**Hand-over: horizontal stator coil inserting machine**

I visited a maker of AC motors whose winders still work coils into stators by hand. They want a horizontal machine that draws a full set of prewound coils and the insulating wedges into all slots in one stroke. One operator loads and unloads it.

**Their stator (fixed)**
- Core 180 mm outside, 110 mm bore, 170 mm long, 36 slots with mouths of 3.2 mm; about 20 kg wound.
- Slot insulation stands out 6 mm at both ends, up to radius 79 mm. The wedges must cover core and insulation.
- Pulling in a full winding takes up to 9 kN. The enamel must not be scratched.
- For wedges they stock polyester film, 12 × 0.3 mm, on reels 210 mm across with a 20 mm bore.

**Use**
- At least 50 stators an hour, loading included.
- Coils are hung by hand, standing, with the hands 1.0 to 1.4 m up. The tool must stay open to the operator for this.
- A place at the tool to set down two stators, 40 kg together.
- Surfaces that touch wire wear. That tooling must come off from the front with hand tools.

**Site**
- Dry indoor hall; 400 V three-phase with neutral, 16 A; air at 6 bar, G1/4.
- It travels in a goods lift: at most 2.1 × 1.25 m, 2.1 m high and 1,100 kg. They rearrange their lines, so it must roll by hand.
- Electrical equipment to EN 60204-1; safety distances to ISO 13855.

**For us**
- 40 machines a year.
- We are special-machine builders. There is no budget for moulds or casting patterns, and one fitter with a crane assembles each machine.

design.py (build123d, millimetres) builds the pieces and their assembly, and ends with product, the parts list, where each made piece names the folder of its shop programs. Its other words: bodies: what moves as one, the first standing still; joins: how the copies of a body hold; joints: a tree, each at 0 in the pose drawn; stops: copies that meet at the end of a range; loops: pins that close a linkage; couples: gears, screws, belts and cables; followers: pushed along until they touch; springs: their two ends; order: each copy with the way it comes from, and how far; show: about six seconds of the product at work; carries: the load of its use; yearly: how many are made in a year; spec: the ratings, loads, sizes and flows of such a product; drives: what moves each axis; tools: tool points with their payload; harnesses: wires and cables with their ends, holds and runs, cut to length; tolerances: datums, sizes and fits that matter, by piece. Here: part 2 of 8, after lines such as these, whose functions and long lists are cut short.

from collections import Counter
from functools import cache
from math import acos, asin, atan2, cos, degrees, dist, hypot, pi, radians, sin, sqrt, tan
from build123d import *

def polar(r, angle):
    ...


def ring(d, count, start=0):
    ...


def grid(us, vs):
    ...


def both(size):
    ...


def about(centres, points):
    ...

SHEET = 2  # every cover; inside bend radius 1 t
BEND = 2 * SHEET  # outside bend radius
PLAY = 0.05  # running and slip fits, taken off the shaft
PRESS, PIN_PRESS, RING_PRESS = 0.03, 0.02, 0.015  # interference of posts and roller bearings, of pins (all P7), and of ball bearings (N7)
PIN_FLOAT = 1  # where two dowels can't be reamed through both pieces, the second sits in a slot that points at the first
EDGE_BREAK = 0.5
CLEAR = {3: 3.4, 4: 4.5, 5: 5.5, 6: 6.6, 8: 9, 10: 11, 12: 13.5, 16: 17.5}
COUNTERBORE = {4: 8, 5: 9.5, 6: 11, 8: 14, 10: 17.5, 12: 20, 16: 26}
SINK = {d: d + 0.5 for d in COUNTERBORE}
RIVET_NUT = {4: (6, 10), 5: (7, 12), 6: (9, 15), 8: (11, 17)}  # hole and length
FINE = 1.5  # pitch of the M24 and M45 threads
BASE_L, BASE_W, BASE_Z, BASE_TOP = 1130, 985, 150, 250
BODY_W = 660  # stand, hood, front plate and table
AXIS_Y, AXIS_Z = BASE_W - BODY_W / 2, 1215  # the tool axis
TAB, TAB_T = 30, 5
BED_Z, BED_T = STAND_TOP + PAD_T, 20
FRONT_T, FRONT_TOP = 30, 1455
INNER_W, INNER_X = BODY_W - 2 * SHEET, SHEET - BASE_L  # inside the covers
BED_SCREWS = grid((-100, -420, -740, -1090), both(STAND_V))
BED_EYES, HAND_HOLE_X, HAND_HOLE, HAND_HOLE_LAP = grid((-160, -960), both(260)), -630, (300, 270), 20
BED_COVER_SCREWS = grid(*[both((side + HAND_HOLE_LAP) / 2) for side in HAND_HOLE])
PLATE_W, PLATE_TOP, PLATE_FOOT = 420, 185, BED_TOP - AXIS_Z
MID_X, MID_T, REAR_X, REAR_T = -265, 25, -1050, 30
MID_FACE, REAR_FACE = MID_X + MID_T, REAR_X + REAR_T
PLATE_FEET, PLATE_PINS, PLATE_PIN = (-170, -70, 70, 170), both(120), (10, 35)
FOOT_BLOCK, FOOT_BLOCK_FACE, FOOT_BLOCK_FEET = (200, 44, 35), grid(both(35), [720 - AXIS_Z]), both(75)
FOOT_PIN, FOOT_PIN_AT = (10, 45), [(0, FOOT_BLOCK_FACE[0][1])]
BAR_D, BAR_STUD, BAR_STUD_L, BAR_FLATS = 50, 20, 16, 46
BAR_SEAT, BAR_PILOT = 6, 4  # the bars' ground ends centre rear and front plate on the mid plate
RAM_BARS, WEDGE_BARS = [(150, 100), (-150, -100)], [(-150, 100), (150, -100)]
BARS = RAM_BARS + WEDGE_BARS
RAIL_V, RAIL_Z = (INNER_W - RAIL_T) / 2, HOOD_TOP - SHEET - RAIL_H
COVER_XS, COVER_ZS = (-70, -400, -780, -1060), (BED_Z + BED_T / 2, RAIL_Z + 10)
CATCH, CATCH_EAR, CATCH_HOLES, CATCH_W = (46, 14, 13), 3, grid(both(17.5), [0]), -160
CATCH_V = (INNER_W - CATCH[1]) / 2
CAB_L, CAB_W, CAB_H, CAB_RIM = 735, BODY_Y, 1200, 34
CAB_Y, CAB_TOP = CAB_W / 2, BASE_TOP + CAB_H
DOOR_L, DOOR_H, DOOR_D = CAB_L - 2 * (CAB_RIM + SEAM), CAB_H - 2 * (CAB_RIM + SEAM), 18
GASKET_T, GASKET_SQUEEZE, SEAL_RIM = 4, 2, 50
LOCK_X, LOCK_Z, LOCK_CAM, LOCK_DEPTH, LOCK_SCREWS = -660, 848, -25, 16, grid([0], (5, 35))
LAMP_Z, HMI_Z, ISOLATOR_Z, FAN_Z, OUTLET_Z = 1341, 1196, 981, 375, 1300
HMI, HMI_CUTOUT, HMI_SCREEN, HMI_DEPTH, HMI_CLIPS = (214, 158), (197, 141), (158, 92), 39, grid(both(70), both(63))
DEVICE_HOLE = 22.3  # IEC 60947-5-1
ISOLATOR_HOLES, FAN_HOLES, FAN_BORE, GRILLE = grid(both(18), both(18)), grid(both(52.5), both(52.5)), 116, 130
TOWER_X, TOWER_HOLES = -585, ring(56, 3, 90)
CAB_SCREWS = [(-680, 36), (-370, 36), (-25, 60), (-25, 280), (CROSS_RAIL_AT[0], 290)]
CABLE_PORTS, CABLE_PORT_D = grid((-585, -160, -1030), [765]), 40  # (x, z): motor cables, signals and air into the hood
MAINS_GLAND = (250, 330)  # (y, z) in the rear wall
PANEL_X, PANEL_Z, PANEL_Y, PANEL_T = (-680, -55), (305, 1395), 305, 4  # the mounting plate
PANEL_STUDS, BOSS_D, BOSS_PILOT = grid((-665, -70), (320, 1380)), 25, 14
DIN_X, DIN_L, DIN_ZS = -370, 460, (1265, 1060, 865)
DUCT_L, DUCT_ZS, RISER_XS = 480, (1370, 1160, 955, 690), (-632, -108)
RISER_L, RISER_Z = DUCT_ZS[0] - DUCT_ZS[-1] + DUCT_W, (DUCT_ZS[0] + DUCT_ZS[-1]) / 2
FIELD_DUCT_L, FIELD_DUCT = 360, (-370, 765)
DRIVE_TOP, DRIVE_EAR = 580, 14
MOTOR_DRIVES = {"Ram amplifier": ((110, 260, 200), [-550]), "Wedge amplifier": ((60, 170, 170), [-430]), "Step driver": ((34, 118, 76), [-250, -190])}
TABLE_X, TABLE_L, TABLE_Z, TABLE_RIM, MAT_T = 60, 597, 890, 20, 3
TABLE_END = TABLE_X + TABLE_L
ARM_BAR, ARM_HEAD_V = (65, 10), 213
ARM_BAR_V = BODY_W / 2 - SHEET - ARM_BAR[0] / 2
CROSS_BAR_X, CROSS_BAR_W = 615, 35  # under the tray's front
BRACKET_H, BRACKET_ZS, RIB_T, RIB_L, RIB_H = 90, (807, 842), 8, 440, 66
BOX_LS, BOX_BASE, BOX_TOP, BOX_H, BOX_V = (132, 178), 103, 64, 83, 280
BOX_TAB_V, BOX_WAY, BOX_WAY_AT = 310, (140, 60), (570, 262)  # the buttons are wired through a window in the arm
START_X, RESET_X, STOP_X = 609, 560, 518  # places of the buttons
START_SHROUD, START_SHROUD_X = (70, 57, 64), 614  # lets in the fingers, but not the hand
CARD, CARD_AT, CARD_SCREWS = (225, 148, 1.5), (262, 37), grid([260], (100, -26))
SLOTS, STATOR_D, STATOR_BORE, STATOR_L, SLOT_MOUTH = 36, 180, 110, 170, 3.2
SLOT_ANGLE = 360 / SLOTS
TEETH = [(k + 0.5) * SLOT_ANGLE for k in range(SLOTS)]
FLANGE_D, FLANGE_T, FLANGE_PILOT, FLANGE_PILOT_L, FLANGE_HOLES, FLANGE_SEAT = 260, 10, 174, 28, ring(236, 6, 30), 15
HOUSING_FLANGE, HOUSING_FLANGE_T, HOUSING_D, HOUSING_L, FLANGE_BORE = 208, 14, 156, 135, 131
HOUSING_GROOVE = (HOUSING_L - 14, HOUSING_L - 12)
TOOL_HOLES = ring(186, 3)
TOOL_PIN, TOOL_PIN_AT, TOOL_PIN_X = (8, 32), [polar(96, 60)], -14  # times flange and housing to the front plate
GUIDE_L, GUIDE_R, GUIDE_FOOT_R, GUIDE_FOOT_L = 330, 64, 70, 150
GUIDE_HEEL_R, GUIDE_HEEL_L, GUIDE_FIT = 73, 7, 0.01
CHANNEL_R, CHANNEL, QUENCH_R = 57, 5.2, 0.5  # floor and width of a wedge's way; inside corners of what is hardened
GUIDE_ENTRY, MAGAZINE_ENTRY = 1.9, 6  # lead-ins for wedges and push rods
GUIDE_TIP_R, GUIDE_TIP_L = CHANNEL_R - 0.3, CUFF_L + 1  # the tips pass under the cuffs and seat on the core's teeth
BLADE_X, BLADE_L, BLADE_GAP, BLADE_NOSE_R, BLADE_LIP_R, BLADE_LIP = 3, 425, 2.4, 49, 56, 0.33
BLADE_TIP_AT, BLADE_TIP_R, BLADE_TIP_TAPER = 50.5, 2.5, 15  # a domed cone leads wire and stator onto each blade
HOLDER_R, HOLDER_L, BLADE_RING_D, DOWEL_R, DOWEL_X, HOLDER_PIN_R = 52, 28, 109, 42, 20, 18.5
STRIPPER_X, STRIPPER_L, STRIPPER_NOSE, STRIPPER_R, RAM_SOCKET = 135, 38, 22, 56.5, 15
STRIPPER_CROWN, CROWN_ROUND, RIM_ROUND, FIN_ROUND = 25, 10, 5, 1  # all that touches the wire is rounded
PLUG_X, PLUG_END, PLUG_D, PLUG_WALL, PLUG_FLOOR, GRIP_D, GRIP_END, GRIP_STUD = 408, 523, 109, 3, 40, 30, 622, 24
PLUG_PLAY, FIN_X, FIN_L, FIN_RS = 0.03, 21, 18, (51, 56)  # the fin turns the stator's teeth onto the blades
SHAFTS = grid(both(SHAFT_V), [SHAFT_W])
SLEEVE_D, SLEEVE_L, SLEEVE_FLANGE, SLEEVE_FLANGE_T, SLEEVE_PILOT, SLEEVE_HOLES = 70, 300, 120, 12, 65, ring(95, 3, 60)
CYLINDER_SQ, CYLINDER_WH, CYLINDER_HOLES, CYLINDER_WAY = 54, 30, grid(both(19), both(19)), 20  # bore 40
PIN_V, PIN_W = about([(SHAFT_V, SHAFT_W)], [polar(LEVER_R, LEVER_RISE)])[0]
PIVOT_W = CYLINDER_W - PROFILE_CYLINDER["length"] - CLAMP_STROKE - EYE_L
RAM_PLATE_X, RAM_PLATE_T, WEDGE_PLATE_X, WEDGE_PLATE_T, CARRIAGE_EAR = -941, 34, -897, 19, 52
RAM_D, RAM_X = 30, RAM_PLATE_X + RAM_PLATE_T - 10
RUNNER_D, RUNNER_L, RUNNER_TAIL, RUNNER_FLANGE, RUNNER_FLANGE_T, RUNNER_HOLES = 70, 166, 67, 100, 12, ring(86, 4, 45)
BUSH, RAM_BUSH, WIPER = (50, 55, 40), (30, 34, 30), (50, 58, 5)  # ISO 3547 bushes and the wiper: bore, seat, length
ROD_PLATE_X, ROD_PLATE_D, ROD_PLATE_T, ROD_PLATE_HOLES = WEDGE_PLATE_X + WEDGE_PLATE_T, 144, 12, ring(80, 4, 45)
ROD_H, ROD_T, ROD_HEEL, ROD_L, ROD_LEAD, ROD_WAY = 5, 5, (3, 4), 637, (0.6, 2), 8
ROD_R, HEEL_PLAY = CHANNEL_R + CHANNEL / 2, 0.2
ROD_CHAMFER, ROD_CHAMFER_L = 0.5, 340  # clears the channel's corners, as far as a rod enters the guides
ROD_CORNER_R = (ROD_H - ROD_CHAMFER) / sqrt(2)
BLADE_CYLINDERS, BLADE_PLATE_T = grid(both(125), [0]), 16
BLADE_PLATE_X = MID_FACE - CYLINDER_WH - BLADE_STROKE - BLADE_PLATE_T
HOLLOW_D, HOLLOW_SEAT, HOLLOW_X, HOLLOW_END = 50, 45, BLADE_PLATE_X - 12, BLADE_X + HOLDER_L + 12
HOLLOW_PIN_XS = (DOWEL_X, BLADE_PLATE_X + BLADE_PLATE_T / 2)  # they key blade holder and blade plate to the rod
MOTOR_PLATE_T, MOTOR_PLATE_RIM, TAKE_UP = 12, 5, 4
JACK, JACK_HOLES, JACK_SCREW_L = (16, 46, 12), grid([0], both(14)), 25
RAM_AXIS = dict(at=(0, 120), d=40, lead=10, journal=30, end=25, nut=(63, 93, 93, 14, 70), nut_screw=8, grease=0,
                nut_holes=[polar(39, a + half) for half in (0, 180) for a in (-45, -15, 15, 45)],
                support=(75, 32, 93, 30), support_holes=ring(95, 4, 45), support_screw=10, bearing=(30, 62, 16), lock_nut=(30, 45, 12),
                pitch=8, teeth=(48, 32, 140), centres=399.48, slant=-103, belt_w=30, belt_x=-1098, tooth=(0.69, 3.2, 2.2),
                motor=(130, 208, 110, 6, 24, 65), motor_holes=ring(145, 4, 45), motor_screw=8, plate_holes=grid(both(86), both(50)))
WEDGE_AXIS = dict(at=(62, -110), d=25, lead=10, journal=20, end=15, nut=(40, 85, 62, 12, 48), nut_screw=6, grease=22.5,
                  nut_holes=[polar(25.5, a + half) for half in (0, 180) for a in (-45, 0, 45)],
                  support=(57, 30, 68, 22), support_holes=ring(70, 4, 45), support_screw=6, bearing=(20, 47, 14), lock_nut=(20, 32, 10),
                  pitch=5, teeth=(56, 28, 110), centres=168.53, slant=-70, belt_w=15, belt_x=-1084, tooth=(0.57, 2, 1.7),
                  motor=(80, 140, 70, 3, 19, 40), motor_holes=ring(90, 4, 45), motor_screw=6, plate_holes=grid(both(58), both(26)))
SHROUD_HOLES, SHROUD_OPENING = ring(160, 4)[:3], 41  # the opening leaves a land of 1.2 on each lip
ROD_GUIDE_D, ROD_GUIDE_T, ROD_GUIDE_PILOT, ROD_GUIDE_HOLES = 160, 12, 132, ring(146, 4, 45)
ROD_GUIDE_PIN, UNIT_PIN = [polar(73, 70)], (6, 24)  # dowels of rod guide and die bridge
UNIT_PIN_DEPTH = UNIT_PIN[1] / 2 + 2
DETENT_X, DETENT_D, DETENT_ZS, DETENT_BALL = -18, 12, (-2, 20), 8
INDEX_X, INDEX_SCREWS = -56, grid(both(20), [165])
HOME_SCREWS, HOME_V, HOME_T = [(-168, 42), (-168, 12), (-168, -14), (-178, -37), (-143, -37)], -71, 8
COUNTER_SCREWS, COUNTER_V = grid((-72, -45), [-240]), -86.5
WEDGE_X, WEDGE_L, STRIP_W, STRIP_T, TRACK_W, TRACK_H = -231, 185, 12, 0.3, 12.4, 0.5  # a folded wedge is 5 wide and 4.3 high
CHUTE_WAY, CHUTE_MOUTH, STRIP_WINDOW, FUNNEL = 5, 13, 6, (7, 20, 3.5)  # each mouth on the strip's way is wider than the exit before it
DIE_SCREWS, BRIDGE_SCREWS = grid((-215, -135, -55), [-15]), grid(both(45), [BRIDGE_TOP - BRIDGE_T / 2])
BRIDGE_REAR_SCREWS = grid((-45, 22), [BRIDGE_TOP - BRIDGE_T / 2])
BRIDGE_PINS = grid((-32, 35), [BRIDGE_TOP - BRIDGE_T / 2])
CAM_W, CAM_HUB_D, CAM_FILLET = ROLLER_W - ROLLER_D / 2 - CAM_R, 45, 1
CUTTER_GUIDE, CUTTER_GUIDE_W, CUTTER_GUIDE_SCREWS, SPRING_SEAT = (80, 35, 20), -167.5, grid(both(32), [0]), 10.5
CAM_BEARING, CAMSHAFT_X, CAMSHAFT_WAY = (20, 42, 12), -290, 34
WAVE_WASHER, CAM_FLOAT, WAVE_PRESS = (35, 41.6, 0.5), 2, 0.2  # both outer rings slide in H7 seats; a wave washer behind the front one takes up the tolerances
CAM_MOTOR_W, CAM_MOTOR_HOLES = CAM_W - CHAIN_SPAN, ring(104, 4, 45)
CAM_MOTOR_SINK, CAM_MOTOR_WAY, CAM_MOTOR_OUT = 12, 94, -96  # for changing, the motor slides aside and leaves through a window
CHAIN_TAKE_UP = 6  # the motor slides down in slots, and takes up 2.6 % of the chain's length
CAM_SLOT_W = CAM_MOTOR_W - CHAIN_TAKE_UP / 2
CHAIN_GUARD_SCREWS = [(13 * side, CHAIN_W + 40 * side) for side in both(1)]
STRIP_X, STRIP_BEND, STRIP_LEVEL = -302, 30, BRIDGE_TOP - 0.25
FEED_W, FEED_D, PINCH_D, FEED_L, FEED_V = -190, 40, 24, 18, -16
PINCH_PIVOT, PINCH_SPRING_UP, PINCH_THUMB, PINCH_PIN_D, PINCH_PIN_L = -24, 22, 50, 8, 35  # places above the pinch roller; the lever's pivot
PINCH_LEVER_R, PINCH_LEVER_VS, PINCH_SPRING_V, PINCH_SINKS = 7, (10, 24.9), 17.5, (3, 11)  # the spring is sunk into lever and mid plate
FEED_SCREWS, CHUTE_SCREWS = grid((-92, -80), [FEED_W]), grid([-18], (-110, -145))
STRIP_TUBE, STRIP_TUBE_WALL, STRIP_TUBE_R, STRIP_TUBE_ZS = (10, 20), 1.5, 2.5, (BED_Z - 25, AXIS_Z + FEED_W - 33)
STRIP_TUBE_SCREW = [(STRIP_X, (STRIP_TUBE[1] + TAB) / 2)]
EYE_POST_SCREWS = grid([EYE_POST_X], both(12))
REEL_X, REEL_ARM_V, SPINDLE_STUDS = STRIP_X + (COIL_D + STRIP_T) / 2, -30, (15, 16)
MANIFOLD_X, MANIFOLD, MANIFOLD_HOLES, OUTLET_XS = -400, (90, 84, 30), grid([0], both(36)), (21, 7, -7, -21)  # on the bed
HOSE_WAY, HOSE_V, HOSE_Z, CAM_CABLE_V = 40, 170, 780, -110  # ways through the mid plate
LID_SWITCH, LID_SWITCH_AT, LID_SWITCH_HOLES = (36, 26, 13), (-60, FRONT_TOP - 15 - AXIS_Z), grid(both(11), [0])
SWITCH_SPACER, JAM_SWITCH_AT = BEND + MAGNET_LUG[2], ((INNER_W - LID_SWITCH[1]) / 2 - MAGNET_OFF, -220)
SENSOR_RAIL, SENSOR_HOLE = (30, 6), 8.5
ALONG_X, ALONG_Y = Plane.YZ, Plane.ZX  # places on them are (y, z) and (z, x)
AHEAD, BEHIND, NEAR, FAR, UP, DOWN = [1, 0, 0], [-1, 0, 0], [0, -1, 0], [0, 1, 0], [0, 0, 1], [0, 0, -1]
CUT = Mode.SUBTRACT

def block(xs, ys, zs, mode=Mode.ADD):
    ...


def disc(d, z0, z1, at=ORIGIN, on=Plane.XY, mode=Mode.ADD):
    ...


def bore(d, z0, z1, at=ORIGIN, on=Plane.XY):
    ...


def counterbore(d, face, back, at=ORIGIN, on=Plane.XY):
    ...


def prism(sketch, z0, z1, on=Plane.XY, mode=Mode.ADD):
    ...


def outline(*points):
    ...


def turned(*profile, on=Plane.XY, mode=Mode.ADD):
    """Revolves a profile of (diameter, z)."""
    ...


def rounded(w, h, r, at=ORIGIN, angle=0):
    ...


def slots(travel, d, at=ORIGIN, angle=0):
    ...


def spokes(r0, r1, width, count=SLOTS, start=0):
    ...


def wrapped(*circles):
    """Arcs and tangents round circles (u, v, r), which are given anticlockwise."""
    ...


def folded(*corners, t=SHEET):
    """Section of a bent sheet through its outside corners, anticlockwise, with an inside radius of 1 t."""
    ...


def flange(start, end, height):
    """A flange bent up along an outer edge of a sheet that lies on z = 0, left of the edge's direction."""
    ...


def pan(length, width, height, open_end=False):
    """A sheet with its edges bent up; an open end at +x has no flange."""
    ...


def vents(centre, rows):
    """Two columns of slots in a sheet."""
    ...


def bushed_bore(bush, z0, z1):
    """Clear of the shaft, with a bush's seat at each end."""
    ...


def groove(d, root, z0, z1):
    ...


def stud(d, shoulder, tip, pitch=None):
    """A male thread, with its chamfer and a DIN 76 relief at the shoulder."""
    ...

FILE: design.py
# ======== Control cabinet; its shell, floor and roof have their origin at its near front corner
def make_cabinet_shell():
    with BuildPart() as shell:
        prism(folded((-CAB_RIM, 0), (0, 0), (0, CAB_W), (-CAB_L, CAB_W), (-CAB_L, 0), (CAB_RIM - CAB_L, 0)), 0, CAB_H)
        lamp, hmi, isolator, fan, outlet = [[(CAB_Y, z - BASE_TOP)] for z in (LAMP_Z, HMI_Z, ISOLATOR_Z, FAN_Z, OUTLET_Z)]
        bore(DEVICE_HOLE, -SHEET, 0, lamp, ALONG_X)
        prism(rounded(*HMI_CUTOUT, 1, hmi), -SHEET, 0, ALONG_X, CUT)
        bore(12, -SHEET, 0, isolator, ALONG_X)
        bore(CLEAR[4], -SHEET, 0, about(isolator, ISOLATOR_HOLES) + about(fan, FAN_HOLES), ALONG_X)
        bore(FAN_BORE, -SHEET, 0, fan, ALONG_X)
        bore(FAN_BORE, -CAB_L, SHEET - CAB_L, outlet, ALONG_X)
        bore(RIVET_NUT[4][0], -CAB_L, SHEET - CAB_L, about(outlet, FAN_HOLES), ALONG_X)
        bore(25.3, -CAB_L, SHEET - CAB_L, [(MAINS_GLAND[0], MAINS_GLAND[1] - BASE_TOP)], ALONG_X)
        bore(CABLE_PORT_D, CAB_W - SHEET, CAB_W, [(z - BASE_TOP, x) for x, z in CABLE_PORTS[:2]], ALONG_Y)
        bore(BOSS_PILOT, CAB_W - SHEET, CAB_W, [(z - BASE_TOP, x) for x, z in PANEL_STUDS], ALONG_Y)
    return shell.part


def cabinet_cap(rim):
    """Roof or floor, welded into the shell, with the door frame's rim bent up or down."""
    prism(rounded(CAB_L - BEND, CAB_W - BEND, SHEET, [(-CAB_L / 2, CAB_Y)]), 0, SHEET if rim > 0 else -SHEET)
    block((SHEET - CAB_RIM, CAB_RIM - CAB_L - SHEET), (0, BEND + 1), both(SHEET), CUT)
    prism(folded(*[(0, rim), (0, 0), (2 * BEND, 0)][::1 if rim > 0 else -1]), CAB_RIM - CAB_L, -CAB_RIM, ALONG_X)


def make_cabinet_floor():
    with BuildPart() as floor:
        cabinet_cap(CAB_RIM)
        bore(CLEAR[8], 0, SHEET, CAB_SCREWS)
    return floor.part


def make_cabinet_roof():
    with BuildPart() as roof:
        cabinet_cap(-CAB_RIM)
        bore(12, -SHEET, 0, [(TOWER_X, CAB_Y)])
        bore(RIVET_NUT[4][0], -SHEET, 0, about([(TOWER_X, CAB_Y)], TOWER_HOLES))
    return roof.part


def make_seal_frame():
    with BuildPart() as frame:
        block(both(CAB_L / 2 - SHEET), both(CAB_H / 2 - SHEET), (0, SHEET))
        prism(rounded(CAB_L - 2 * SEAL_RIM, CAB_H - 2 * SEAL_RIM, 5), 0, SHEET, mode=CUT)
    return frame.part


def make_door_gasket():
    with BuildPart() as gasket:
        prism(rounded(DOOR_L + 10, DOOR_H + 10, 6), -GASKET_SQUEEZE, GASKET_T)
        prism(rounded(DOOR_L - 14, DOOR_H - 14, 2), -GASKET_SQUEEZE, GASKET_T, mode=CUT)
    return gasket.part


def make_cabinet_door():
    with BuildPart() as door:
        pan(DOOR_L, DOOR_H, DOOR_D)
        prism(rounded(24, 100, 1, [(LOCK_X + CAB_L / 2, BASE_TOP + CAB_H / 2 - LOCK_Z)]), 0, SHEET, mode=CUT)
    return door.part


@cache
def make_panel_boss():
    with BuildPart() as boss:
        disc(BOSS_D, 0, CAB_W - SHEET - PANEL_Y - PANEL_T)
        disc(BOSS_PILOT - 0.3, -SHEET, 0)  # locates it for welding
        bore(8, -SHEET, CAB_W)
    return boss.part


def drive_holes(size):
    return grid(both(size[0] / 2 - 8) if size[0] > 100 else [0], both(size[1] / 2 - DRIVE_EAR / 2))


def drive_centres(name):
    size, xs = MOTOR_DRIVES[name]
    return grid(xs, [DRIVE_TOP + DRIVE_EAR - size[1] / 2])


def duct_holes(length):
    return grid(both(length / 2 - 40), [0])


DIN_SCREWS = about(grid([DIN_X], DIN_ZS), grid(both(DIN_L / 2 - 10), [0]))
RISERS = grid(RISER_XS, [RISER_Z])
DUCT_SCREWS = about(grid([DIN_X], DUCT_ZS), duct_holes(DUCT_L)) + about([FIELD_DUCT], duct_holes(FIELD_DUCT_L)) + about(RISERS, [hole[::-1] for hole in duct_holes(RISER_L)])
DRIVE_SCREWS = [hole for name, (size, _) in MOTOR_DRIVES.items() for hole in about(drive_centres(name), drive_holes(size))]


def make_mounting_plate():
    with BuildPart() as plate:
        block(PANEL_X, (0, PANEL_Z[1] - PANEL_Z[0]), (-PANEL_T, 0))
        for d, holes in ((CLEAR[8], PANEL_STUDS), (4, DIN_SCREWS + DUCT_SCREWS), (RIVET_NUT[5][0], DRIVE_SCREWS), (CABLE_PORT_D + 10, CABLE_PORTS[:2])):
            bore(d, -PANEL_T, 0, [(x, z - PANEL_Z[0]) for x, z in holes])
    return plate.part


# ======== Table
def box_tab_xs(length):
    return TABLE_END - length + SHEET + TAB / 2, TABLE_END - SHEET - TAB / 2


@cache
def make_table_arm():
    """Its wide head is the floor of a button box."""
    with BuildPart() as arm:
        width, t = ARM_BAR
        block((0, TABLE_END), both(width / 2), both(t / 2))
        block((TABLE_END - BOX_LS[1], TABLE_END), (ARM_HEAD_V - ARM_BAR_V, BOX_V + BOX_BASE / 2 - ARM_BAR_V), both(t / 2))
        prism(rounded(*BOX_WAY, 10, [(BOX_WAY_AT[0], BOX_WAY_AT[1] - ARM_BAR_V)]), -t, t, mode=CUT)
        bore(CLEAR[5], -t, t, grid(sorted({*box_tab_xs(BOX_LS[0]), *box_tab_xs(BOX_LS[1])}), [BOX_TAB_V - ARM_BAR_V]))
    return arm.part


@cache
def make_table_bracket():
    with BuildPart() as bracket:
        width, t = ARM_BAR
        block(both(width / 2), (-BRACKET_H, 0), (0, t))
        bore(CLEAR[10], 0, t, [(0, z - TABLE_Z + t) for z in BRACKET_ZS])
    return bracket.part


@cache
def make_table_rib():
    with BuildPart() as rib:
        prism(outline((0, 0), (0, -RIB_H), (RIB_L, -RIB_T), (RIB_L, 0)), -RIB_T / 2, RIB_T / 2)
    return rib.part


def make_table_cross_bar():
    with BuildPart() as bar:
        block(both(CROSS_BAR_W / 2), both(ARM_HEAD_V), (0, ARM_BAR[1]))
    return bar.part


def tray_outline(inset, gap):
    """The table's plan, notched for the button boxes."""
    side, notch = BODY_W / 2 - inset, BOX_V - BOX_BASE / 2 - gap
    near, far = [TABLE_L - length - gap for length in BOX_LS]
    return outline((inset, -side), (near, -side), (near, -notch), (TABLE_L - inset, -notch), (TABLE_L - inset, notch), (far, notch), (far, side), (inset, side))


def make_table_tray():
    with BuildPart() as tray:
        side, notch = BODY_W / 2, BOX_V - BOX_BASE / 2 - 0.5 + BEND
        near, far = [TABLE_L - length - 0.5 + BEND for length in BOX_LS]
        prism(tray_outline(BEND, 0.5), 0, SHEET)
        for start, end in (((far, side), (0, side)), ((0, side), (0, -side)), ((0, -side), (near, -side)), ((TABLE_L, -notch), (TABLE_L, notch))):
            flange(start, end, TABLE_RIM)
        prism(tray_outline(-1, 0.5), 0, TABLE_RIM, mode=Mode.INTERSECT)
    return tray.part


def make_table_mat():
    with BuildPart() as mat:
        prism(tray_outline(BEND + 1, 1), 0, MAT_T)
    return mat.part


def button_box(length, button_xs):
    """Bent from one blank; the corners are welded and dressed. The origin is under the middle of its front end."""
    lean = (BOX_BASE - BOX_TOP) / 2 / BOX_H
    foot, head = BOX_BASE / 2 - SHEET - 0.2, BOX_TOP / 2 - SHEET - 0.2 + lean * (BEND + 1)
    relief = BOX_H - BEND - lean * BOX_TOP / 2
    prism(folded((BOX_BASE / 2, 0.5), (BOX_TOP / 2, BOX_H), (-BOX_TOP / 2, BOX_H), (-BOX_BASE / 2, 0.5)), -length, 0, ALONG_X)
    for xs in ((-BEND, 0), (-length, BEND - length)):
        prism(outline((0, relief), *grid(both(BOX_BASE), [relief + lean * BOX_BASE])), *xs, ALONG_X, CUT)
    prism(folded((0, -length), (BOX_H, -length), (BOX_H, 0), (0, 0)), BEND - BOX_TOP / 2, BOX_TOP / 2 - BEND, ALONG_Y)
    for x in (-SHEET, -length):
        prism(outline((-foot, 0), (foot, 0), (head, BOX_H - BEND - 1), (-head, BOX_H - BEND - 1)), x, x + SHEET, ALONG_X)
    bore(DEVICE_HOLE, BOX_H - SHEET, BOX_H, [(x - TABLE_END, 0) for x in button_xs])


def make_near_button_box():
    with BuildPart() as box:
        button_box(BOX_LS[0], (START_X, RESET_X))
        mirror(about=Plane.XZ, mode=Mode.REPLACE)
    return box.part


def make_far_button_box():
    with BuildPart() as box:
        button_box(BOX_LS[1], (START_X, RESET_X, STOP_X))
    return box.part


def make_start_shroud():
    """Drawn upside down; its open end faces the operator, and the button goes in there."""
    with BuildPart() as shroud:
        pan(*START_SHROUD, open_end=True)
    return shroud.part


def make_card_plate():
    with BuildPart() as card:
        prism(rounded(*CARD[:2], 2), 0, CARD[2])
        bore(CLEAR[5], 0, CARD[2], [(v - CARD_AT[0], w - CARD_AT[1]) for v, w in CARD_SCREWS])
    return card.part


# ======== Frame of the working unit
REEL_ARM_SCREWS = grid((REEL_X - 15, REEL_X + 15), [REEL_ARM_V])
PLATE_SCREWS, PLATE_DOWELS = [grid((MID_X + MID_T / 2, REAR_X + REAR_T / 2), vs) for vs in (PLATE_FEET, PLATE_PINS)]
FOOT_BLOCK_SCREWS = grid([-FRONT_T - FOOT_BLOCK[2] / 2], FOOT_BLOCK_FEET)
BRACKET_SCREWS = grid(both(ARM_BAR_V), [z - AXIS_Z for z in BRACKET_ZS])
RAIL_SCREWS = grid(both(RAIL_V), [COVER_ZS[1] - AXIS_Z])
TABLE_CABLES, TABLE_CABLE_D = grid(both(310), [778 - AXIS_Z]), 16


def make_bed_plate():
    with BuildPart() as bed:
        block((INNER_X, -FRONT_T), both(INNER_W / 2), (0, BED_T))
        prism(rounded(*[side + 0.5 for side in STRIP_TUBE], STRIP_TUBE_R, [(STRIP_X, 0)]), 0, BED_T, mode=CUT)
        bore(CLEAR[5], 0, BED_T, STRIP_TUBE_SCREW + EYE_POST_SCREWS)
        prism(rounded(*HAND_HOLE, 30, [(HAND_HOLE_X, 0)]), 0, BED_T, mode=CUT)
        bore(5, 0, BED_T, about([(HAND_HOLE_X, 0)], BED_COVER_SCREWS))
        bore(CLEAR[10], 0, BED_T, BED_SCREWS)
        bore(CLEAR[12], 0, BED_T, PLATE_SCREWS)
        bore(PLATE_PIN[0] - PIN_PRESS, 0, BED_T, PLATE_DOWELS)
        bore(CLEAR[8], 0, BED_T, REEL_ARM_SCREWS)
        bore(12, 0, BED_T, FOOT_BLOCK_SCREWS + BED_EYES)
        for side, xs in ((-1, COVER_XS[2:]), (1, COVER_XS)):
            bore(5, side * (INNER_W / 2 - 14), side * INNER_W / 2, grid([BED_T / 2], xs), ALONG_Y)
        bore(5, INNER_X, INNER_X + 14, grid(both(RAIL_V), [BED_T / 2]), ALONG_X)
        bore(4, BED_T - 14, BED_T, about([(MANIFOLD_X, 0)], MANIFOLD_HOLES))
    return bed.part


def make_bed_cover():
    """Lets air up to the motors, and keeps out a hand that reaches in at the reel door."""
    with BuildPart() as cover:
        prism(rounded(*[side + 2 * HAND_HOLE_LAP for side in HAND_HOLE], 10), 0, SHEET)
        vents((0, 0), 9)
        bore(CLEAR[5], 0, SHEET, BED_COVER_SCREWS)
    return cover.part


def bridge_pin_slot():
    return slots(PIN_FLOAT, UNIT_PIN[0], BRIDGE_PINS[1:])


def make_front_plate():
    with BuildPart() as plate:
        back = -FRONT_T
        block(both(BODY_W / 2), (BED_Z - AXIS_Z, FRONT_TOP - AXIS_Z), (back, 0))
        chamfer(plate.edges().filter_by(Plane.XY), EDGE_BREAK)
        bore(FLANGE_PILOT, back, 0)
        bore(SLEEVE_PILOT, back, 0, SHAFTS)
        bore(8, -22, 0, FLANGE_HOLES)
        bore(TOOL_PIN[0] - PIN_PRESS, TOOL_PIN_X - 2, 0, TOOL_PIN_AT)
        bore(10, back, 0, BRACKET_SCREWS + about(SHAFTS, SLEEVE_HOLES))
        bore(5, -12, 0, CARD_SCREWS)
        bore(TABLE_CABLE_D, back, 0, TABLE_CABLES)
        bore(4, back, back + 14, about([LID_SWITCH_AT], LID_SWITCH_HOLES) + about([JAM_SWITCH_AT], [(v, u) for u, v in LID_SWITCH_HOLES]))
        bore(3, back, back + 10, about([(CATCH_V, CATCH_W)], [(v, u) for u, v in CATCH_HOLES]))
        bore(BAR_D, back, back + BAR_PILOT, BARS)
        bore(BAR_STUD, back, back + BAR_PILOT + BAR_STUD_L + 3, BARS)
        bore(UNIT_PIN[0], back, back + UNIT_PIN_DEPTH, BRIDGE_PINS[:1])
        prism(bridge_pin_slot(), back, back + UNIT_PIN_DEPTH, mode=CUT)
        bore(12, back, back + 22, grid(both(PIN_V), [PIVOT_W]))
        bore(CAM_BEARING[1], back, back + CAM_BEARING[2] + CAM_FLOAT, [(0, CAM_W)])
        counterbore(12, 0, back, FOOT_BLOCK_FACE)
        bore(FOOT_PIN[0] - PIN_PRESS, back, 0, FOOT_PIN_AT)
        counterbore(8, 0, back, BRIDGE_SCREWS + INDEX_SCREWS)
        counterbore(6, 0, back, RAIL_SCREWS + HOME_SCREWS + COUNTER_SCREWS)
        bore(12, FRONT_TOP - AXIS_Z - 25, FRONT_TOP - AXIS_Z, grid([back / 2], both(110)), ALONG_Y)  # for eye bolts
    return plate.part


def upright(t):
    """A plate that stands on the bed, screwed and dowelled from below, with two eye bolts' threads on top."""
    block(both(PLATE_W / 2), (PLATE_FOOT, PLATE_TOP), (0, t))
    bore(12, PLATE_FOOT, PLATE_FOOT + 26, grid([t / 2], PLATE_FEET), ALONG_Y)
    bore(PLATE_PIN[0] - PIN_PRESS, PLATE_FOOT, PLATE_FOOT + 20, grid([t / 2], PLATE_PINS), ALONG_Y)  # reamed together with the bed
    bore(12, PLATE_TOP - 25, PLATE_TOP, grid([t / 2], both(90)), ALONG_Y)
    bore(6, PLATE_W / 2 - 16, PLATE_W / 2, grid(both(BARS[0][1]), [t / 2]), ALONG_X)


def strip_window():
    return slots(STRIP_W + 1, STRIP_WINDOW, [(0, STRIP_LEVEL)])


def cam_motor_window():
    with BuildSketch() as sketch:
        add(rounded(CAM_MOTOR_WAY, CAM_MOTOR_WAY, 8, [(CAM_MOTOR_OUT, CAM_MOTOR_W)]))
        add(rounded(CAMSHAFT_WAY - CAM_MOTOR_OUT, CAMSHAFT_WAY + CHAIN_TAKE_UP, CAMSHAFT_WAY / 2, [(CAM_MOTOR_OUT / 2, CAM_SLOT_W)]))
    return sketch.sketch


def cam_motor_seat():
    return rounded(CAM_MOTOR_WAY - CAM_MOTOR_OUT / 2, CAM_MOTOR_WAY + CHAIN_TAKE_UP, 8, [(CAM_MOTOR_OUT / 4, CAM_SLOT_W)])


def cam_motor_slots(width):
    return slots(CHAIN_TAKE_UP, width, about([(0, CAM_SLOT_W)], CAM_MOTOR_HOLES), 90)


def make_mid_plate():
    with BuildPart() as plate:
        upright(MID_T)
        bore(BAR_D, 0, MID_T, BARS)
        bore(ROD_GUIDE_PILOT, 0, MID_T)
        bore(ROD_GUIDE_D + 0.5, 0, ROD_GUIDE_T)
        bore(5, 0, MID_T, ROD_GUIDE_HOLES + CHUTE_SCREWS)
        bore(5, MID_T - 11, MID_T, SHROUD_HOLES)
        bore(4, 0, 15, CHAIN_GUARD_SCREWS)
        bore(SPRING_SEAT, 0, PINCH_SINKS[1], [(PINCH_SPRING_V, FEED_W + PINCH_SPRING_UP)])
        for axis in (RAM_AXIS, WEDGE_AXIS):
            _, seat, width = axis["bearing"]  # the free end's roller bearing
            bore(seat - PRESS, 0, width, [axis["at"]])
            bore(seat - 6, 0, MID_T, [axis["at"]])
        bore(CYLINDER_WAY, 0, MID_T, BLADE_CYLINDERS)
        bore(UNIT_PIN[0] - PIN_PRESS, 0, MID_T, ROD_GUIDE_PIN + BRIDGE_PINS)
        counterbore(6, 0, MID_T, about(BLADE_CYLINDERS, CYLINDER_HOLES))
        prism(cam_motor_slots(CLEAR[6]), 0, MID_T, mode=CUT)
        prism(cam_motor_slots(COUNTERBORE[6]), 0, SINK[6], mode=CUT)
        counterbore(8, 0, MID_T, BRIDGE_REAR_SCREWS)
        prism(strip_window(), 0, MID_T, mode=CUT)
        bore(CAMSHAFT_WAY, 0, MID_T, [(0, CAM_W)])
        prism(cam_motor_window(), 0, MID_T, mode=CUT)
        prism(cam_motor_seat(), MID_T - CAM_MOTOR_SINK, MID_T, mode=CUT)
        bore(CAM_BEARING[1], MID_T - CAM_BEARING[2], MID_T, [(0, CAM_W)])
        bore(6, 0, MID_T, FEED_SCREWS + about([(0, CUTTER_GUIDE_W)], CUTTER_GUIDE_SCREWS))
        bore(HOSE_WAY, 0, MID_T, grid(both(HOSE_V), [HOSE_Z - AXIS_Z]))
    return plate.part


def motor_frame(axis):
    """In the plane of the plates: the motor's axis, with x pointing away from its screw."""
    return Pos(*axis["at"]) * Rot(0, 0, axis["slant"]) * Pos(axis["centres"], 0)


def jack_place(axis):
    """From the motor's axis to the block whose screw pushes the motor plate away and tensions the belt."""
    return Pos(JACK[0] / 2 + TAKE_UP - JACK_SCREW_L - MOTOR_PLATE_RIM - axis["motor"][0] / 2, 0)


def make_rear_plate():
    with BuildPart() as plate:
        upright(REAR_T)
        counterbore(16, 0, REAR_T, BARS)
        bore(BAR_D, REAR_T - BAR_SEAT, REAR_T, BARS)
        for axis in (RAM_AXIS, WEDGE_AXIS):
            square, motor = axis["motor"][0], Plane(motor_frame(axis))
            bore(axis["support"][0], 0, REAR_T, [axis["at"]])
            bore(axis["support_screw"], 0, REAR_T, about([axis["at"]], axis["support_holes"]))
            prism(rounded(square + 2 * TAKE_UP + 6, square + 6, 8), 0, REAR_T, motor, CUT)
            bore(8, 0, REAR_T, [(u, v) for v, u in axis["plate_holes"]], motor)
            bore(6, 0, 16, JACK_HOLES, Plane(motor_frame(axis) * jack_place(axis)))
    return plate.part


def make_foot_block():
    with BuildPart() as foot:
        width, height, t = FOOT_BLOCK
        block(both(width / 2), (0, height), (-t, 0))
        bore(12, -t, 0, [(v, w - PLATE_FOOT) for v, w in FOOT_BLOCK_FACE])
        bore(FOOT_PIN[0] + PIN_PRESS, -t, 0, [(v, w - PLATE_FOOT) for v, w in FOOT_PIN_AT])
        counterbore(12, height, 0, grid([-t / 2], FOOT_BLOCK_FEET), ALONG_Y)
    return foot.part


BAR_L = BAR_SEAT + BAR_PILOT - FRONT_T - REAR_FACE
BAR_FLAT_ZS = (BAR_L - 60, BAR_L - 30)


@cache
def make_guide_bar():
    with BuildPart() as bar:
        d = BAR_D - PLAY
        turned((0, 0), (d - 2, 0), (d, 2), (d, BAR_L - 0.5), (d - 1, BAR_L), (0, BAR_L))
        stud(BAR_STUD, BAR_L, BAR_L + BAR_STUD_L, FINE)
        bore(16, 0, 36)
        for side in both(1):
            block((side * BAR_FLATS / 2, side * BAR_D), both(BAR_D), BAR_FLAT_ZS, CUT)  # spanner flats
    return bar.part


def make_sensor_rail():
    with BuildPart() as rail:
        height, t = SENSOR_RAIL
        length = MID_FACE - REAR_X
        block((0, length), both(height / 2), (0, t))
        bore(CLEAR[6], 0, t, grid((REAR_T / 2, length - MID_T / 2), [0]))
        prism(slots(60, SENSOR_HOLE, grid((145, 495, 725), [0])), 0, t, mode=CUT)
    return rail.part


# ======== Inserting drives
def carriage_holes(axis, bars, t):
    bore(RUNNER_D, 0, t, bars)
    bore(6, 0, t, about(bars, RUNNER_HOLES))
    bore(axis["nut"][0], 0, t, [axis["at"]])
    bore(axis["nut_screw"], 0, t, about([axis["at"]], axis["nut_holes"]))


def make_ram_carriage():
    with BuildPart() as plate:
        prism(wrapped((*RAM_BARS[0], CARRIAGE_EAR), (*RAM_AXIS["at"], CARRIAGE_EAR), (*RAM_BARS[1], CARRIAGE_EAR)), 0, RAM_PLATE_T)
        carriage_holes(RAM_AXIS, RAM_BARS, RAM_PLATE_T)
        bore(RAM_D, RAM_X - RAM_PLATE_X, RAM_PLATE_T)
        bore(CLEAR[12], 0, RAM_PLATE_T)
    return plate.part


def make_wedge_carriage():
    with BuildPart() as plate:
        prism(wrapped((*WEDGE_BARS[0], CARRIAGE_EAR), (-8, -8, 72), (*WEDGE_AXIS["at"], 44), (*WEDGE_BARS[1], CARRIAGE_EAR), (5, 5, 72)), 0, WEDGE_PLATE_T)
        carriage_holes(WEDGE_AXIS, WEDGE_BARS, WEDGE_PLATE_T)
        bore(RAM_AXIS["nut"][0] + 10, 0, WEDGE_PLATE_T, [RAM_AXIS["at"]])  # passes the ram's nut
        bore(RAM_D + 4, 0, WEDGE_PLATE_T)
        bore(6, 0, WEDGE_PLATE_T, ROD_PLATE_HOLES)
    return plate.part

@cache
def make_runner():
    """The sleeve that carries a carriage on a guide bar; z = 0 is the face of its flange."""
    with BuildPart() as runner:
        nose = RUNNER_L - RUNNER_TAIL
        disc(RUNNER_D - PLAY, -RUNNER_TAIL, nose)
        chamfer(runner.edges().filter_by(GeomType.CIRCLE), 1)
        disc(RUNNER_FLANGE, -RUNNER_FLANGE_T, 0)
        bore(BUSH[1], -RUNNER_TAIL, nose)
        bore(WIPER[1], -RUNNER_TAIL, WIPER[2] - RUNNER_TAIL)
        bore(WIPER[1], nose - WIPER[2], nose)
        bore(CLEAR[6], -RUNNER_FLANGE_T, 0, RUNNER_HOLES)
    return runner.part


def make_ram():
    with BuildPart() as ram:
        length = STRIPPER_X + RAM_SOCKET - RAM_X
        disc(RAM_D - PLAY, 0, length)
        chamfer(ram.edges().filter_by(GeomType.CIRCLE), 1)
        bore(12, 0, 32)
        bore(10, length - 28, length)
    return ram.part


def make_hollow_rod():
    with BuildPart() as rod:
        length, rear, front = [x - HOLLOW_X for x in (HOLLOW_END, BLADE_PLATE_X + BLADE_PLATE_T, BLADE_X)]
        stud(HOLLOW_SEAT, BLADE_PLATE_X - HOLLOW_X, 0, FINE)
        disc(HOLLOW_SEAT - PLAY, BLADE_PLATE_X - HOLLOW_X, front + HOLDER_L)
        disc(HOLLOW_D - PLAY, rear, front)
        stud(HOLLOW_SEAT, front + HOLDER_L, length, FINE)  # a tube key reaches its nut through the ring of blades
        bore(4, HOLDER_PIN_R, HOLLOW_D, grid([x - HOLLOW_X for x in HOLLOW_PIN_XS], [0]), ALONG_Y)
        bushed_bore(RAM_BUSH, 0, length)
    return rod.part


def pin_way():
    return outline((-2.01, 0), (2.01, 0), (2.01, HOLDER_PIN_R + 8.5), (-2.01, HOLDER_PIN_R + 8.5))


def make_blade_plate():
    with BuildPart() as plate:
        prism(wrapped((*BLADE_CYLINDERS[1], 20), (0, 1, 73), (*BLADE_CYLINDERS[0], 20), (0, -1, 73)), 0, BLADE_PLATE_T)
        bore(HOLLOW_SEAT + 0.1, 0, BLADE_PLATE_T)
        prism(pin_way(), 0, BLADE_PLATE_T, mode=CUT)
        bore(ROD_WAY, 0, BLADE_PLATE_T, ring(2 * ROD_R, SLOTS))  # steadies the push rods
        bore(CLEAR[12], 0, BLADE_PLATE_T, BLADE_CYLINDERS)
    return plate.part


def rod_ways(t):
    half = (ROD_H + CHANNEL - ROD_T) / 2
    prism(spokes(ROD_R - half, ROD_R + half, CHANNEL), 0, t, mode=CUT)


def make_rod_plate():
    with BuildPart() as plate:
        disc(2 * CHANNEL_R - 2, 0, ROD_PLATE_T)
        disc(ROD_PLATE_D, ROD_HEEL[1] + HEEL_PLAY, ROD_PLATE_T)  # the rods' heels lie under the rim
        rod_ways(ROD_PLATE_T)
        bore(RAM_D + 4, 0, ROD_PLATE_T)
        counterbore(6, ROD_PLATE_T, 0, ROD_PLATE_HOLES)
    return plate.part


def rod_blank():
    with BuildPart() as blank:
        half, (heel, heel_l), (lead, lead_l) = ROD_H / 2, ROD_HEEL, ROD_LEAD
        profile = outline((-half, 0), (half + heel, 0), (half + heel, heel_l), (half, heel_l), (half, ROD_L - lead_l), (half - lead, ROD_L), (-half, ROD_L))
        prism(profile, -ROD_T / 2, ROD_T / 2, Plane.XZ)
    return blank.part


@cache
def make_push_rod():
    """Its tip is square at the floor and the flanks of the channel, and runs nearer to them than the film is thick."""
    blank = rod_blank()
    with BuildPart() as rod:
        add(blank)
        prism(spokes(ROD_CORNER_R, ROD_H, ROD_T, 4, 45), ROD_L - ROD_CHAMFER_L, ROD_L, mode=CUT)
    return rod.part


def motor_plate(axis):
    square, _, spigot = axis["motor"][:3]
    holes = [(u, v) for v, u in axis["plate_holes"]]
    prism(rounded(square + 2 * MOTOR_PLATE_RIM, 2 * holes[-1][1] + 26, 6), 0, MOTOR_PLATE_T)
    bore(spigot, 0, MOTOR_PLATE_T)
    bore(axis["motor_screw"], 0, MOTOR_PLATE_T, axis["motor_holes"])
    prism(slots(2 * TAKE_UP, CLEAR[8], holes), 0, MOTOR_PLATE_T, mode=CUT)  # belt take-up


def make_ram_motor_plate():
    with BuildPart() as plate:
        motor_plate(RAM_AXIS)
    return plate.part


def make_wedge_motor_plate():
    with BuildPart() as plate:
        motor_plate(WEDGE_AXIS)
    return plate.part


def make_jack_block():
    with BuildPart() as jack:
        length, width, t = JACK
        block(both(length / 2), both(width / 2), (0, t))
        counterbore(6, t, 0, JACK_HOLES)
        bore(6, -length, length, [(0, t / 2)], ALONG_X)
    return jack.part


# ======== Tooling; blades and guides are drawn about the tool axis, on the tooth at +x
def beside_slot(r, offset):
    """The point r along the next slot's centre line, and offset from it toward the tooth."""
    return about([polar(r, SLOT_ANGLE / 2)], [polar(offset, SLOT_ANGLE / 2 - 90)])[0]


def tooth_section(flank, inner, outer):
    """A section that is symmetric about x: a flank, closed at each end by an arc through a radius, or straight."""
    other = [(u, -v) for u, v in flank]
    with BuildSketch() as sketch:
        with BuildLine():
            Polyline(*flank)
            Polyline(*other)
            for end, r in ((0, inner), (-1, outer)):
                ThreePointArc(flank[end], (r, 0), other[end]) if r else Line(flank[end], other[end])
        make_face()
    return sketch.sketch


def blade_nose(gap):
    """Where a blade's round back meets its flank, and its least radius."""
    along, across = polar(BLADE_NOSE_R, SLOT_ANGLE / 2)
    return beside_slot(along, gap / 2), BLADE_NOSE_R - across + gap / 2


def fluted(r, play):
    """A disc with a flute for each blade."""
    gap = BLADE_GAP - 2 * play
    start, inner = blade_nose(gap)
    flute = tooth_section([start, beside_slot(GUIDE_R, gap / 2)], inner, None)
    with BuildSketch() as sketch:
        Circle(r)
        with PolarLocations(0, SLOTS, SLOT_ANGLE / 2):
            add(flute, mode=CUT)
    return sketch.sketch


BLADE_TIP_FOOT = 7  # the cone's radius where it has left the blade's section
BLADE_TIP_L = BLADE_TIP_R + BLADE_TIP_FOOT / tan(radians(BLADE_TIP_TAPER)) - BLADE_TIP_R / sin(radians(BLADE_TIP_TAPER))


def blade_lead():
    """Half a section of what is cut off all round the tip."""
    dome = about([(0, BLADE_L - BLADE_TIP_R)], [polar(BLADE_TIP_R, angle) for angle in (90, 45, BLADE_TIP_TAPER)])
    with BuildSketch() as sketch:
        with BuildLine():
            ThreePointArc(*dome)
            Polyline(dome[-1], (BLADE_TIP_FOOT, BLADE_L - BLADE_TIP_L), (BLADE_TIP_FOOT, BLADE_L + 1), (0, BLADE_L + 1), dome[0])
        make_face()
    return sketch.sketch


def blade_step():
    """What is cut off the root to let the blade ring over it."""
    root = beside_slot(HOLDER_R - PRESS, BLADE_GAP / 2)[0]
    return outline((-1, root), (HOLDER_L, root), (HOLDER_L + 10, root + 5), (-1, root + 5))


@cache
def make_blade():
    with BuildPart() as blade:
        start, inner = blade_nose(BLADE_GAP)
        face, lip = STATOR_BORE / 2 - 0.1, BLADE_GAP / 2 + BLADE_LIP
        prism(tooth_section([start, beside_slot(BLADE_LIP_R, BLADE_GAP / 2), beside_slot(BLADE_LIP_R, lip), beside_slot(face, lip)], inner, face), 0, BLADE_L + 0.5)
        revolve(Pos(BLADE_TIP_AT, 0) * (Plane.XZ * blade_lead()), Axis((BLADE_TIP_AT, 0, 0), UP), mode=CUT)
        prism(blade_step(), -GUIDE_R, GUIDE_R, ALONG_Y, CUT)
        bore(3, inner - 1, HOLDER_R, [(0, DOWEL_X - BLADE_X)], ALONG_X)
    return blade.part


def guide_lead(side):
    """What is cut off a guide's rear end to lead the wedge in."""
    return outline((side * (GUIDE_ENTRY - 1), -1), (side * (GUIDE_ENTRY + 4), -1), (side * (GUIDE_ENTRY + 4), 4))


def cuff_relief():
    """What is cut off a guide's tip to clear the stator's cuffs."""
    return rounded(2 * GUIDE_TIP_L, 2 * GUIDE_TIP_L, QUENCH_R, [(GUIDE_L, GUIDE_TIP_R + GUIDE_TIP_L)])


GUIDE_BACK, FOOT_BACK, HEEL_BACK = [beside_slot(r, SLOT_MOUTH / 2)[0] for r in (GUIDE_R, GUIDE_FOOT_R, GUIDE_HEEL_R)]


@cache
def make_wedge_guide():
    """Its flanks run on into a dovetail foot; the housing's cone presses the heel against the tool flange."""
    mouth, side, roof = SLOT_MOUTH / 2, CHANNEL / 2, CHANNEL_R + CHANNEL
    flank = [beside_slot(*p) for p in ((STATOR_BORE / 2 + PLAY, mouth), (CHANNEL_R, mouth), (CHANNEL_R, side), (roof, side), (roof, mouth), (GUIDE_HEEL_R, mouth))]
    with BuildPart() as guide:
        with BuildSketch() as section:
            add(tooth_section(flank, None, None))
            fillet([section.vertices().sort_by_distance((u, sign * v, 0))[0] for u, v in flank[2:4] for sign in both(1)], QUENCH_R)
        extrude(amount=GUIDE_L)
        back = outline((GUIDE_HEEL_L + FOOT_BACK - HEEL_BACK, HEEL_BACK), (GUIDE_HEEL_L, FOOT_BACK), (GUIDE_FOOT_L + GUIDE_BACK - FOOT_BACK, FOOT_BACK),
                       (GUIDE_FOOT_L, GUIDE_BACK), (GUIDE_L, GUIDE_BACK), (GUIDE_L, HEEL_BACK))
        for waste in (back, cuff_relief()):
            prism(waste, -GUIDE_R, GUIDE_R, ALONG_Y, CUT)
        for sign in both(1):
            prism(guide_lead(sign), 0, GUIDE_HEEL_R, ALONG_X, CUT)
    return guide.part


def radial_holes(d, r0, r1, z, turn=0):
    with Locations(*[Rot(0, 0, a + turn) * Pos((r0 + r1) / 2, 0, z) * Rot(0, 90, 0) for a in TEETH]):
        Cylinder(d / 2, r1 - r0, mode=CUT)


def make_blade_holder():
    with BuildPart() as holder:
        prism(fluted(HOLDER_R, 0.01), 0, HOLDER_L)
        bore(HOLLOW_SEAT, 0, HOLDER_L)
        prism(pin_way(), 0, HOLDER_L, mode=CUT)
        radial_holes(3, DOWEL_R, BLADE_NOSE_R, DOWEL_X - BLADE_X)
    return holder.part


def make_blade_ring():
    """Pressed over the holder's lands, it keeps the blades' roots in their flutes and on their dowels."""
    return collar(2 * HOLDER_R - PRESS, BLADE_RING_D, HOLDER_L)


def make_stripper():
    """Dome and fins are one cone, which leads the wire outward into the slots."""
    with BuildPart() as stripper:
        end = STRIPPER_L + STRIPPER_NOSE
        rim, crown = (STRIPPER_R, STRIPPER_L), (STRIPPER_CROWN, end)
        with BuildSketch(Plane.XZ.rotated((0, 0, TEETH[0]))) as half:
            add(outline((0, 0), (STRIPPER_R, 0), rim, crown, (0, end)))
            for corner, r in ((rim, RIM_ROUND), (crown, CROWN_ROUND)):
                fillet(half.vertices().sort_by_distance(corner)[0], r)
        revolve()
        prism(fluted(STRIPPER_R + 1, 0.1), 0, end, mode=Mode.INTERSECT)
        flutes = [face for face in stripper.faces() if abs(face.normal_at().Z) < 0.01 and hypot(face.center().X, face.center().Y) < STRIPPER_R - 1]
        sides = [edge for face in flutes for edge in face.edges() if edge.center().Z > 1]
        fillet([edge for edge, faces in Counter(sides).items() if faces == 1], FIN_ROUND)
        bore(RAM_D, 0, RAM_SOCKET)
        counterbore(10, end, 0)
    return stripper.part


def make_tool_flange():
    with BuildPart() as mount:
        back = -FLANGE_PILOT_L
        turned((FLANGE_BORE, back), (FLANGE_PILOT - 2, back), (FLANGE_PILOT - PLAY, back + 1), (FLANGE_PILOT - PLAY, 0), (FLANGE_D, 0), (FLANGE_D, FLANGE_T - 1),
               (FLANGE_D - 2, FLANGE_T), (HOUSING_D + 2, FLANGE_T), (HOUSING_D, FLANGE_T - 1), (HOUSING_D, 0), (FLANGE_BORE, 0))
        bore(CLEAR[8], 0, FLANGE_T, FLANGE_HOLES)
        bore(FLANGE_SEAT, FLANGE_T / 2, FLANGE_T, FLANGE_HOLES)
        bore(8, 0, FLANGE_T, TOOL_HOLES)
        bore(TOOL_PIN[0] + PIN_PRESS, 0, FLANGE_T, TOOL_PIN_AT)
        bore(DETENT_D, 0, FLANGE_PILOT, [(DETENT_X, 0)], ALONG_Y)
    return mount.part


HOUSING_FACE = FLANGE_T + HOUSING_FLANGE_T
HOUSING_BORE, HEEL_ROOM = 2 * GUIDE_R + 0.5, 2 * GUIDE_HEEL_R + 1
CONE_XS = [GUIDE_HEEL_L + GUIDE_FOOT_R + 2 * GUIDE_FIT - d / 2 for d in (HEEL_ROOM, HOUSING_BORE)]


def make_guide_housing():
    """With the stripper, the holder's nut and three screws taken out, it comes straight off its pilot and dowel, with guides and blade pack."""
    dovetail = tooth_section([beside_slot(r, SLOT_MOUTH / 2 - GUIDE_FIT) for r in (GUIDE_R - 1, GUIDE_FOOT_R + GUIDE_FIT)], None, None)
    with BuildPart() as housing:
        turned((HOUSING_BORE, CONE_XS[1]), (HEEL_ROOM, CONE_XS[0]), (HEEL_ROOM, 1), (HOUSING_D - PLAY, 1), (HOUSING_D - PLAY, FLANGE_T),
               (HOUSING_FLANGE, FLANGE_T), (HOUSING_FLANGE, HOUSING_FACE - 1), (HOUSING_FLANGE - 2, HOUSING_FACE),
               (HOUSING_D, HOUSING_FACE), (HOUSING_D, HOUSING_L - 2), (HOUSING_D - 4, HOUSING_L), (HOUSING_BORE, HOUSING_L))
        groove(HOUSING_D, HOUSING_D - 1.5, *HOUSING_GROOVE)
        with BuildSketch():
            with PolarLocations(0, SLOTS, TEETH[0]):
                add(dovetail)
        extrude(amount=HOUSING_L, mode=CUT)
        counterbore(8, HOUSING_FACE, FLANGE_T, TOOL_HOLES)
        bore(TOOL_PIN[0] + PIN_PRESS, FLANGE_T, TOOL_PIN_X + TOOL_PIN[1] + 1, TOOL_PIN_AT)
    return housing.part


def make_alignment_plug():
    with BuildPart() as plug:
        notch, length = BLADE_X + BLADE_L - PLUG_X, PLUG_END - PLUG_X
        inside = PLUG_D - 2 * PLUG_WALL
        prism(fluted(PLUG_D / 2 - 0.5, PLUG_PLAY), 0, notch)
        turned((0, notch), (PLUG_D, notch), (PLUG_D, length - 4), (PLUG_D - 2, length), (inside, length), (inside, PLUG_FLOOR), (0, PLUG_FLOOR))
        bore(12, 0, PLUG_FLOOR)
        prism(slots(FIN_L - SLOT_MOUTH, SLOT_MOUTH, [(0, FIN_X + FIN_L / 2)], 90), *FIN_RS, ALONG_X, CUT)
    return plug.part


def make_pilot_fin():
    """Drawn about the plug's axis. Its point finds a slot's mouth before the teeth reach the blades' lips."""
    with BuildPart() as fin:
        half = SLOT_MOUTH / 2 - PLUG_PLAY
        flank = [(0.5, 0.2), (half, 2), (half, FIN_L / 2), (0.3, FIN_L - 0.2)]
        prism(outline(*flank, *[(-u, v) for u, v in flank[::-1]]), *FIN_RS, ALONG_X)
    return fin.part


def make_plug_handle():
    with BuildPart() as handle:
        disc(GRIP_D, 0, GRIP_END - PLUG_X - PLUG_FLOOR)
        fillet(handle.edges().sort_by(Axis.Z)[-1], 4)
        stud(12, 0, -GRIP_STUD)
    return handle.part
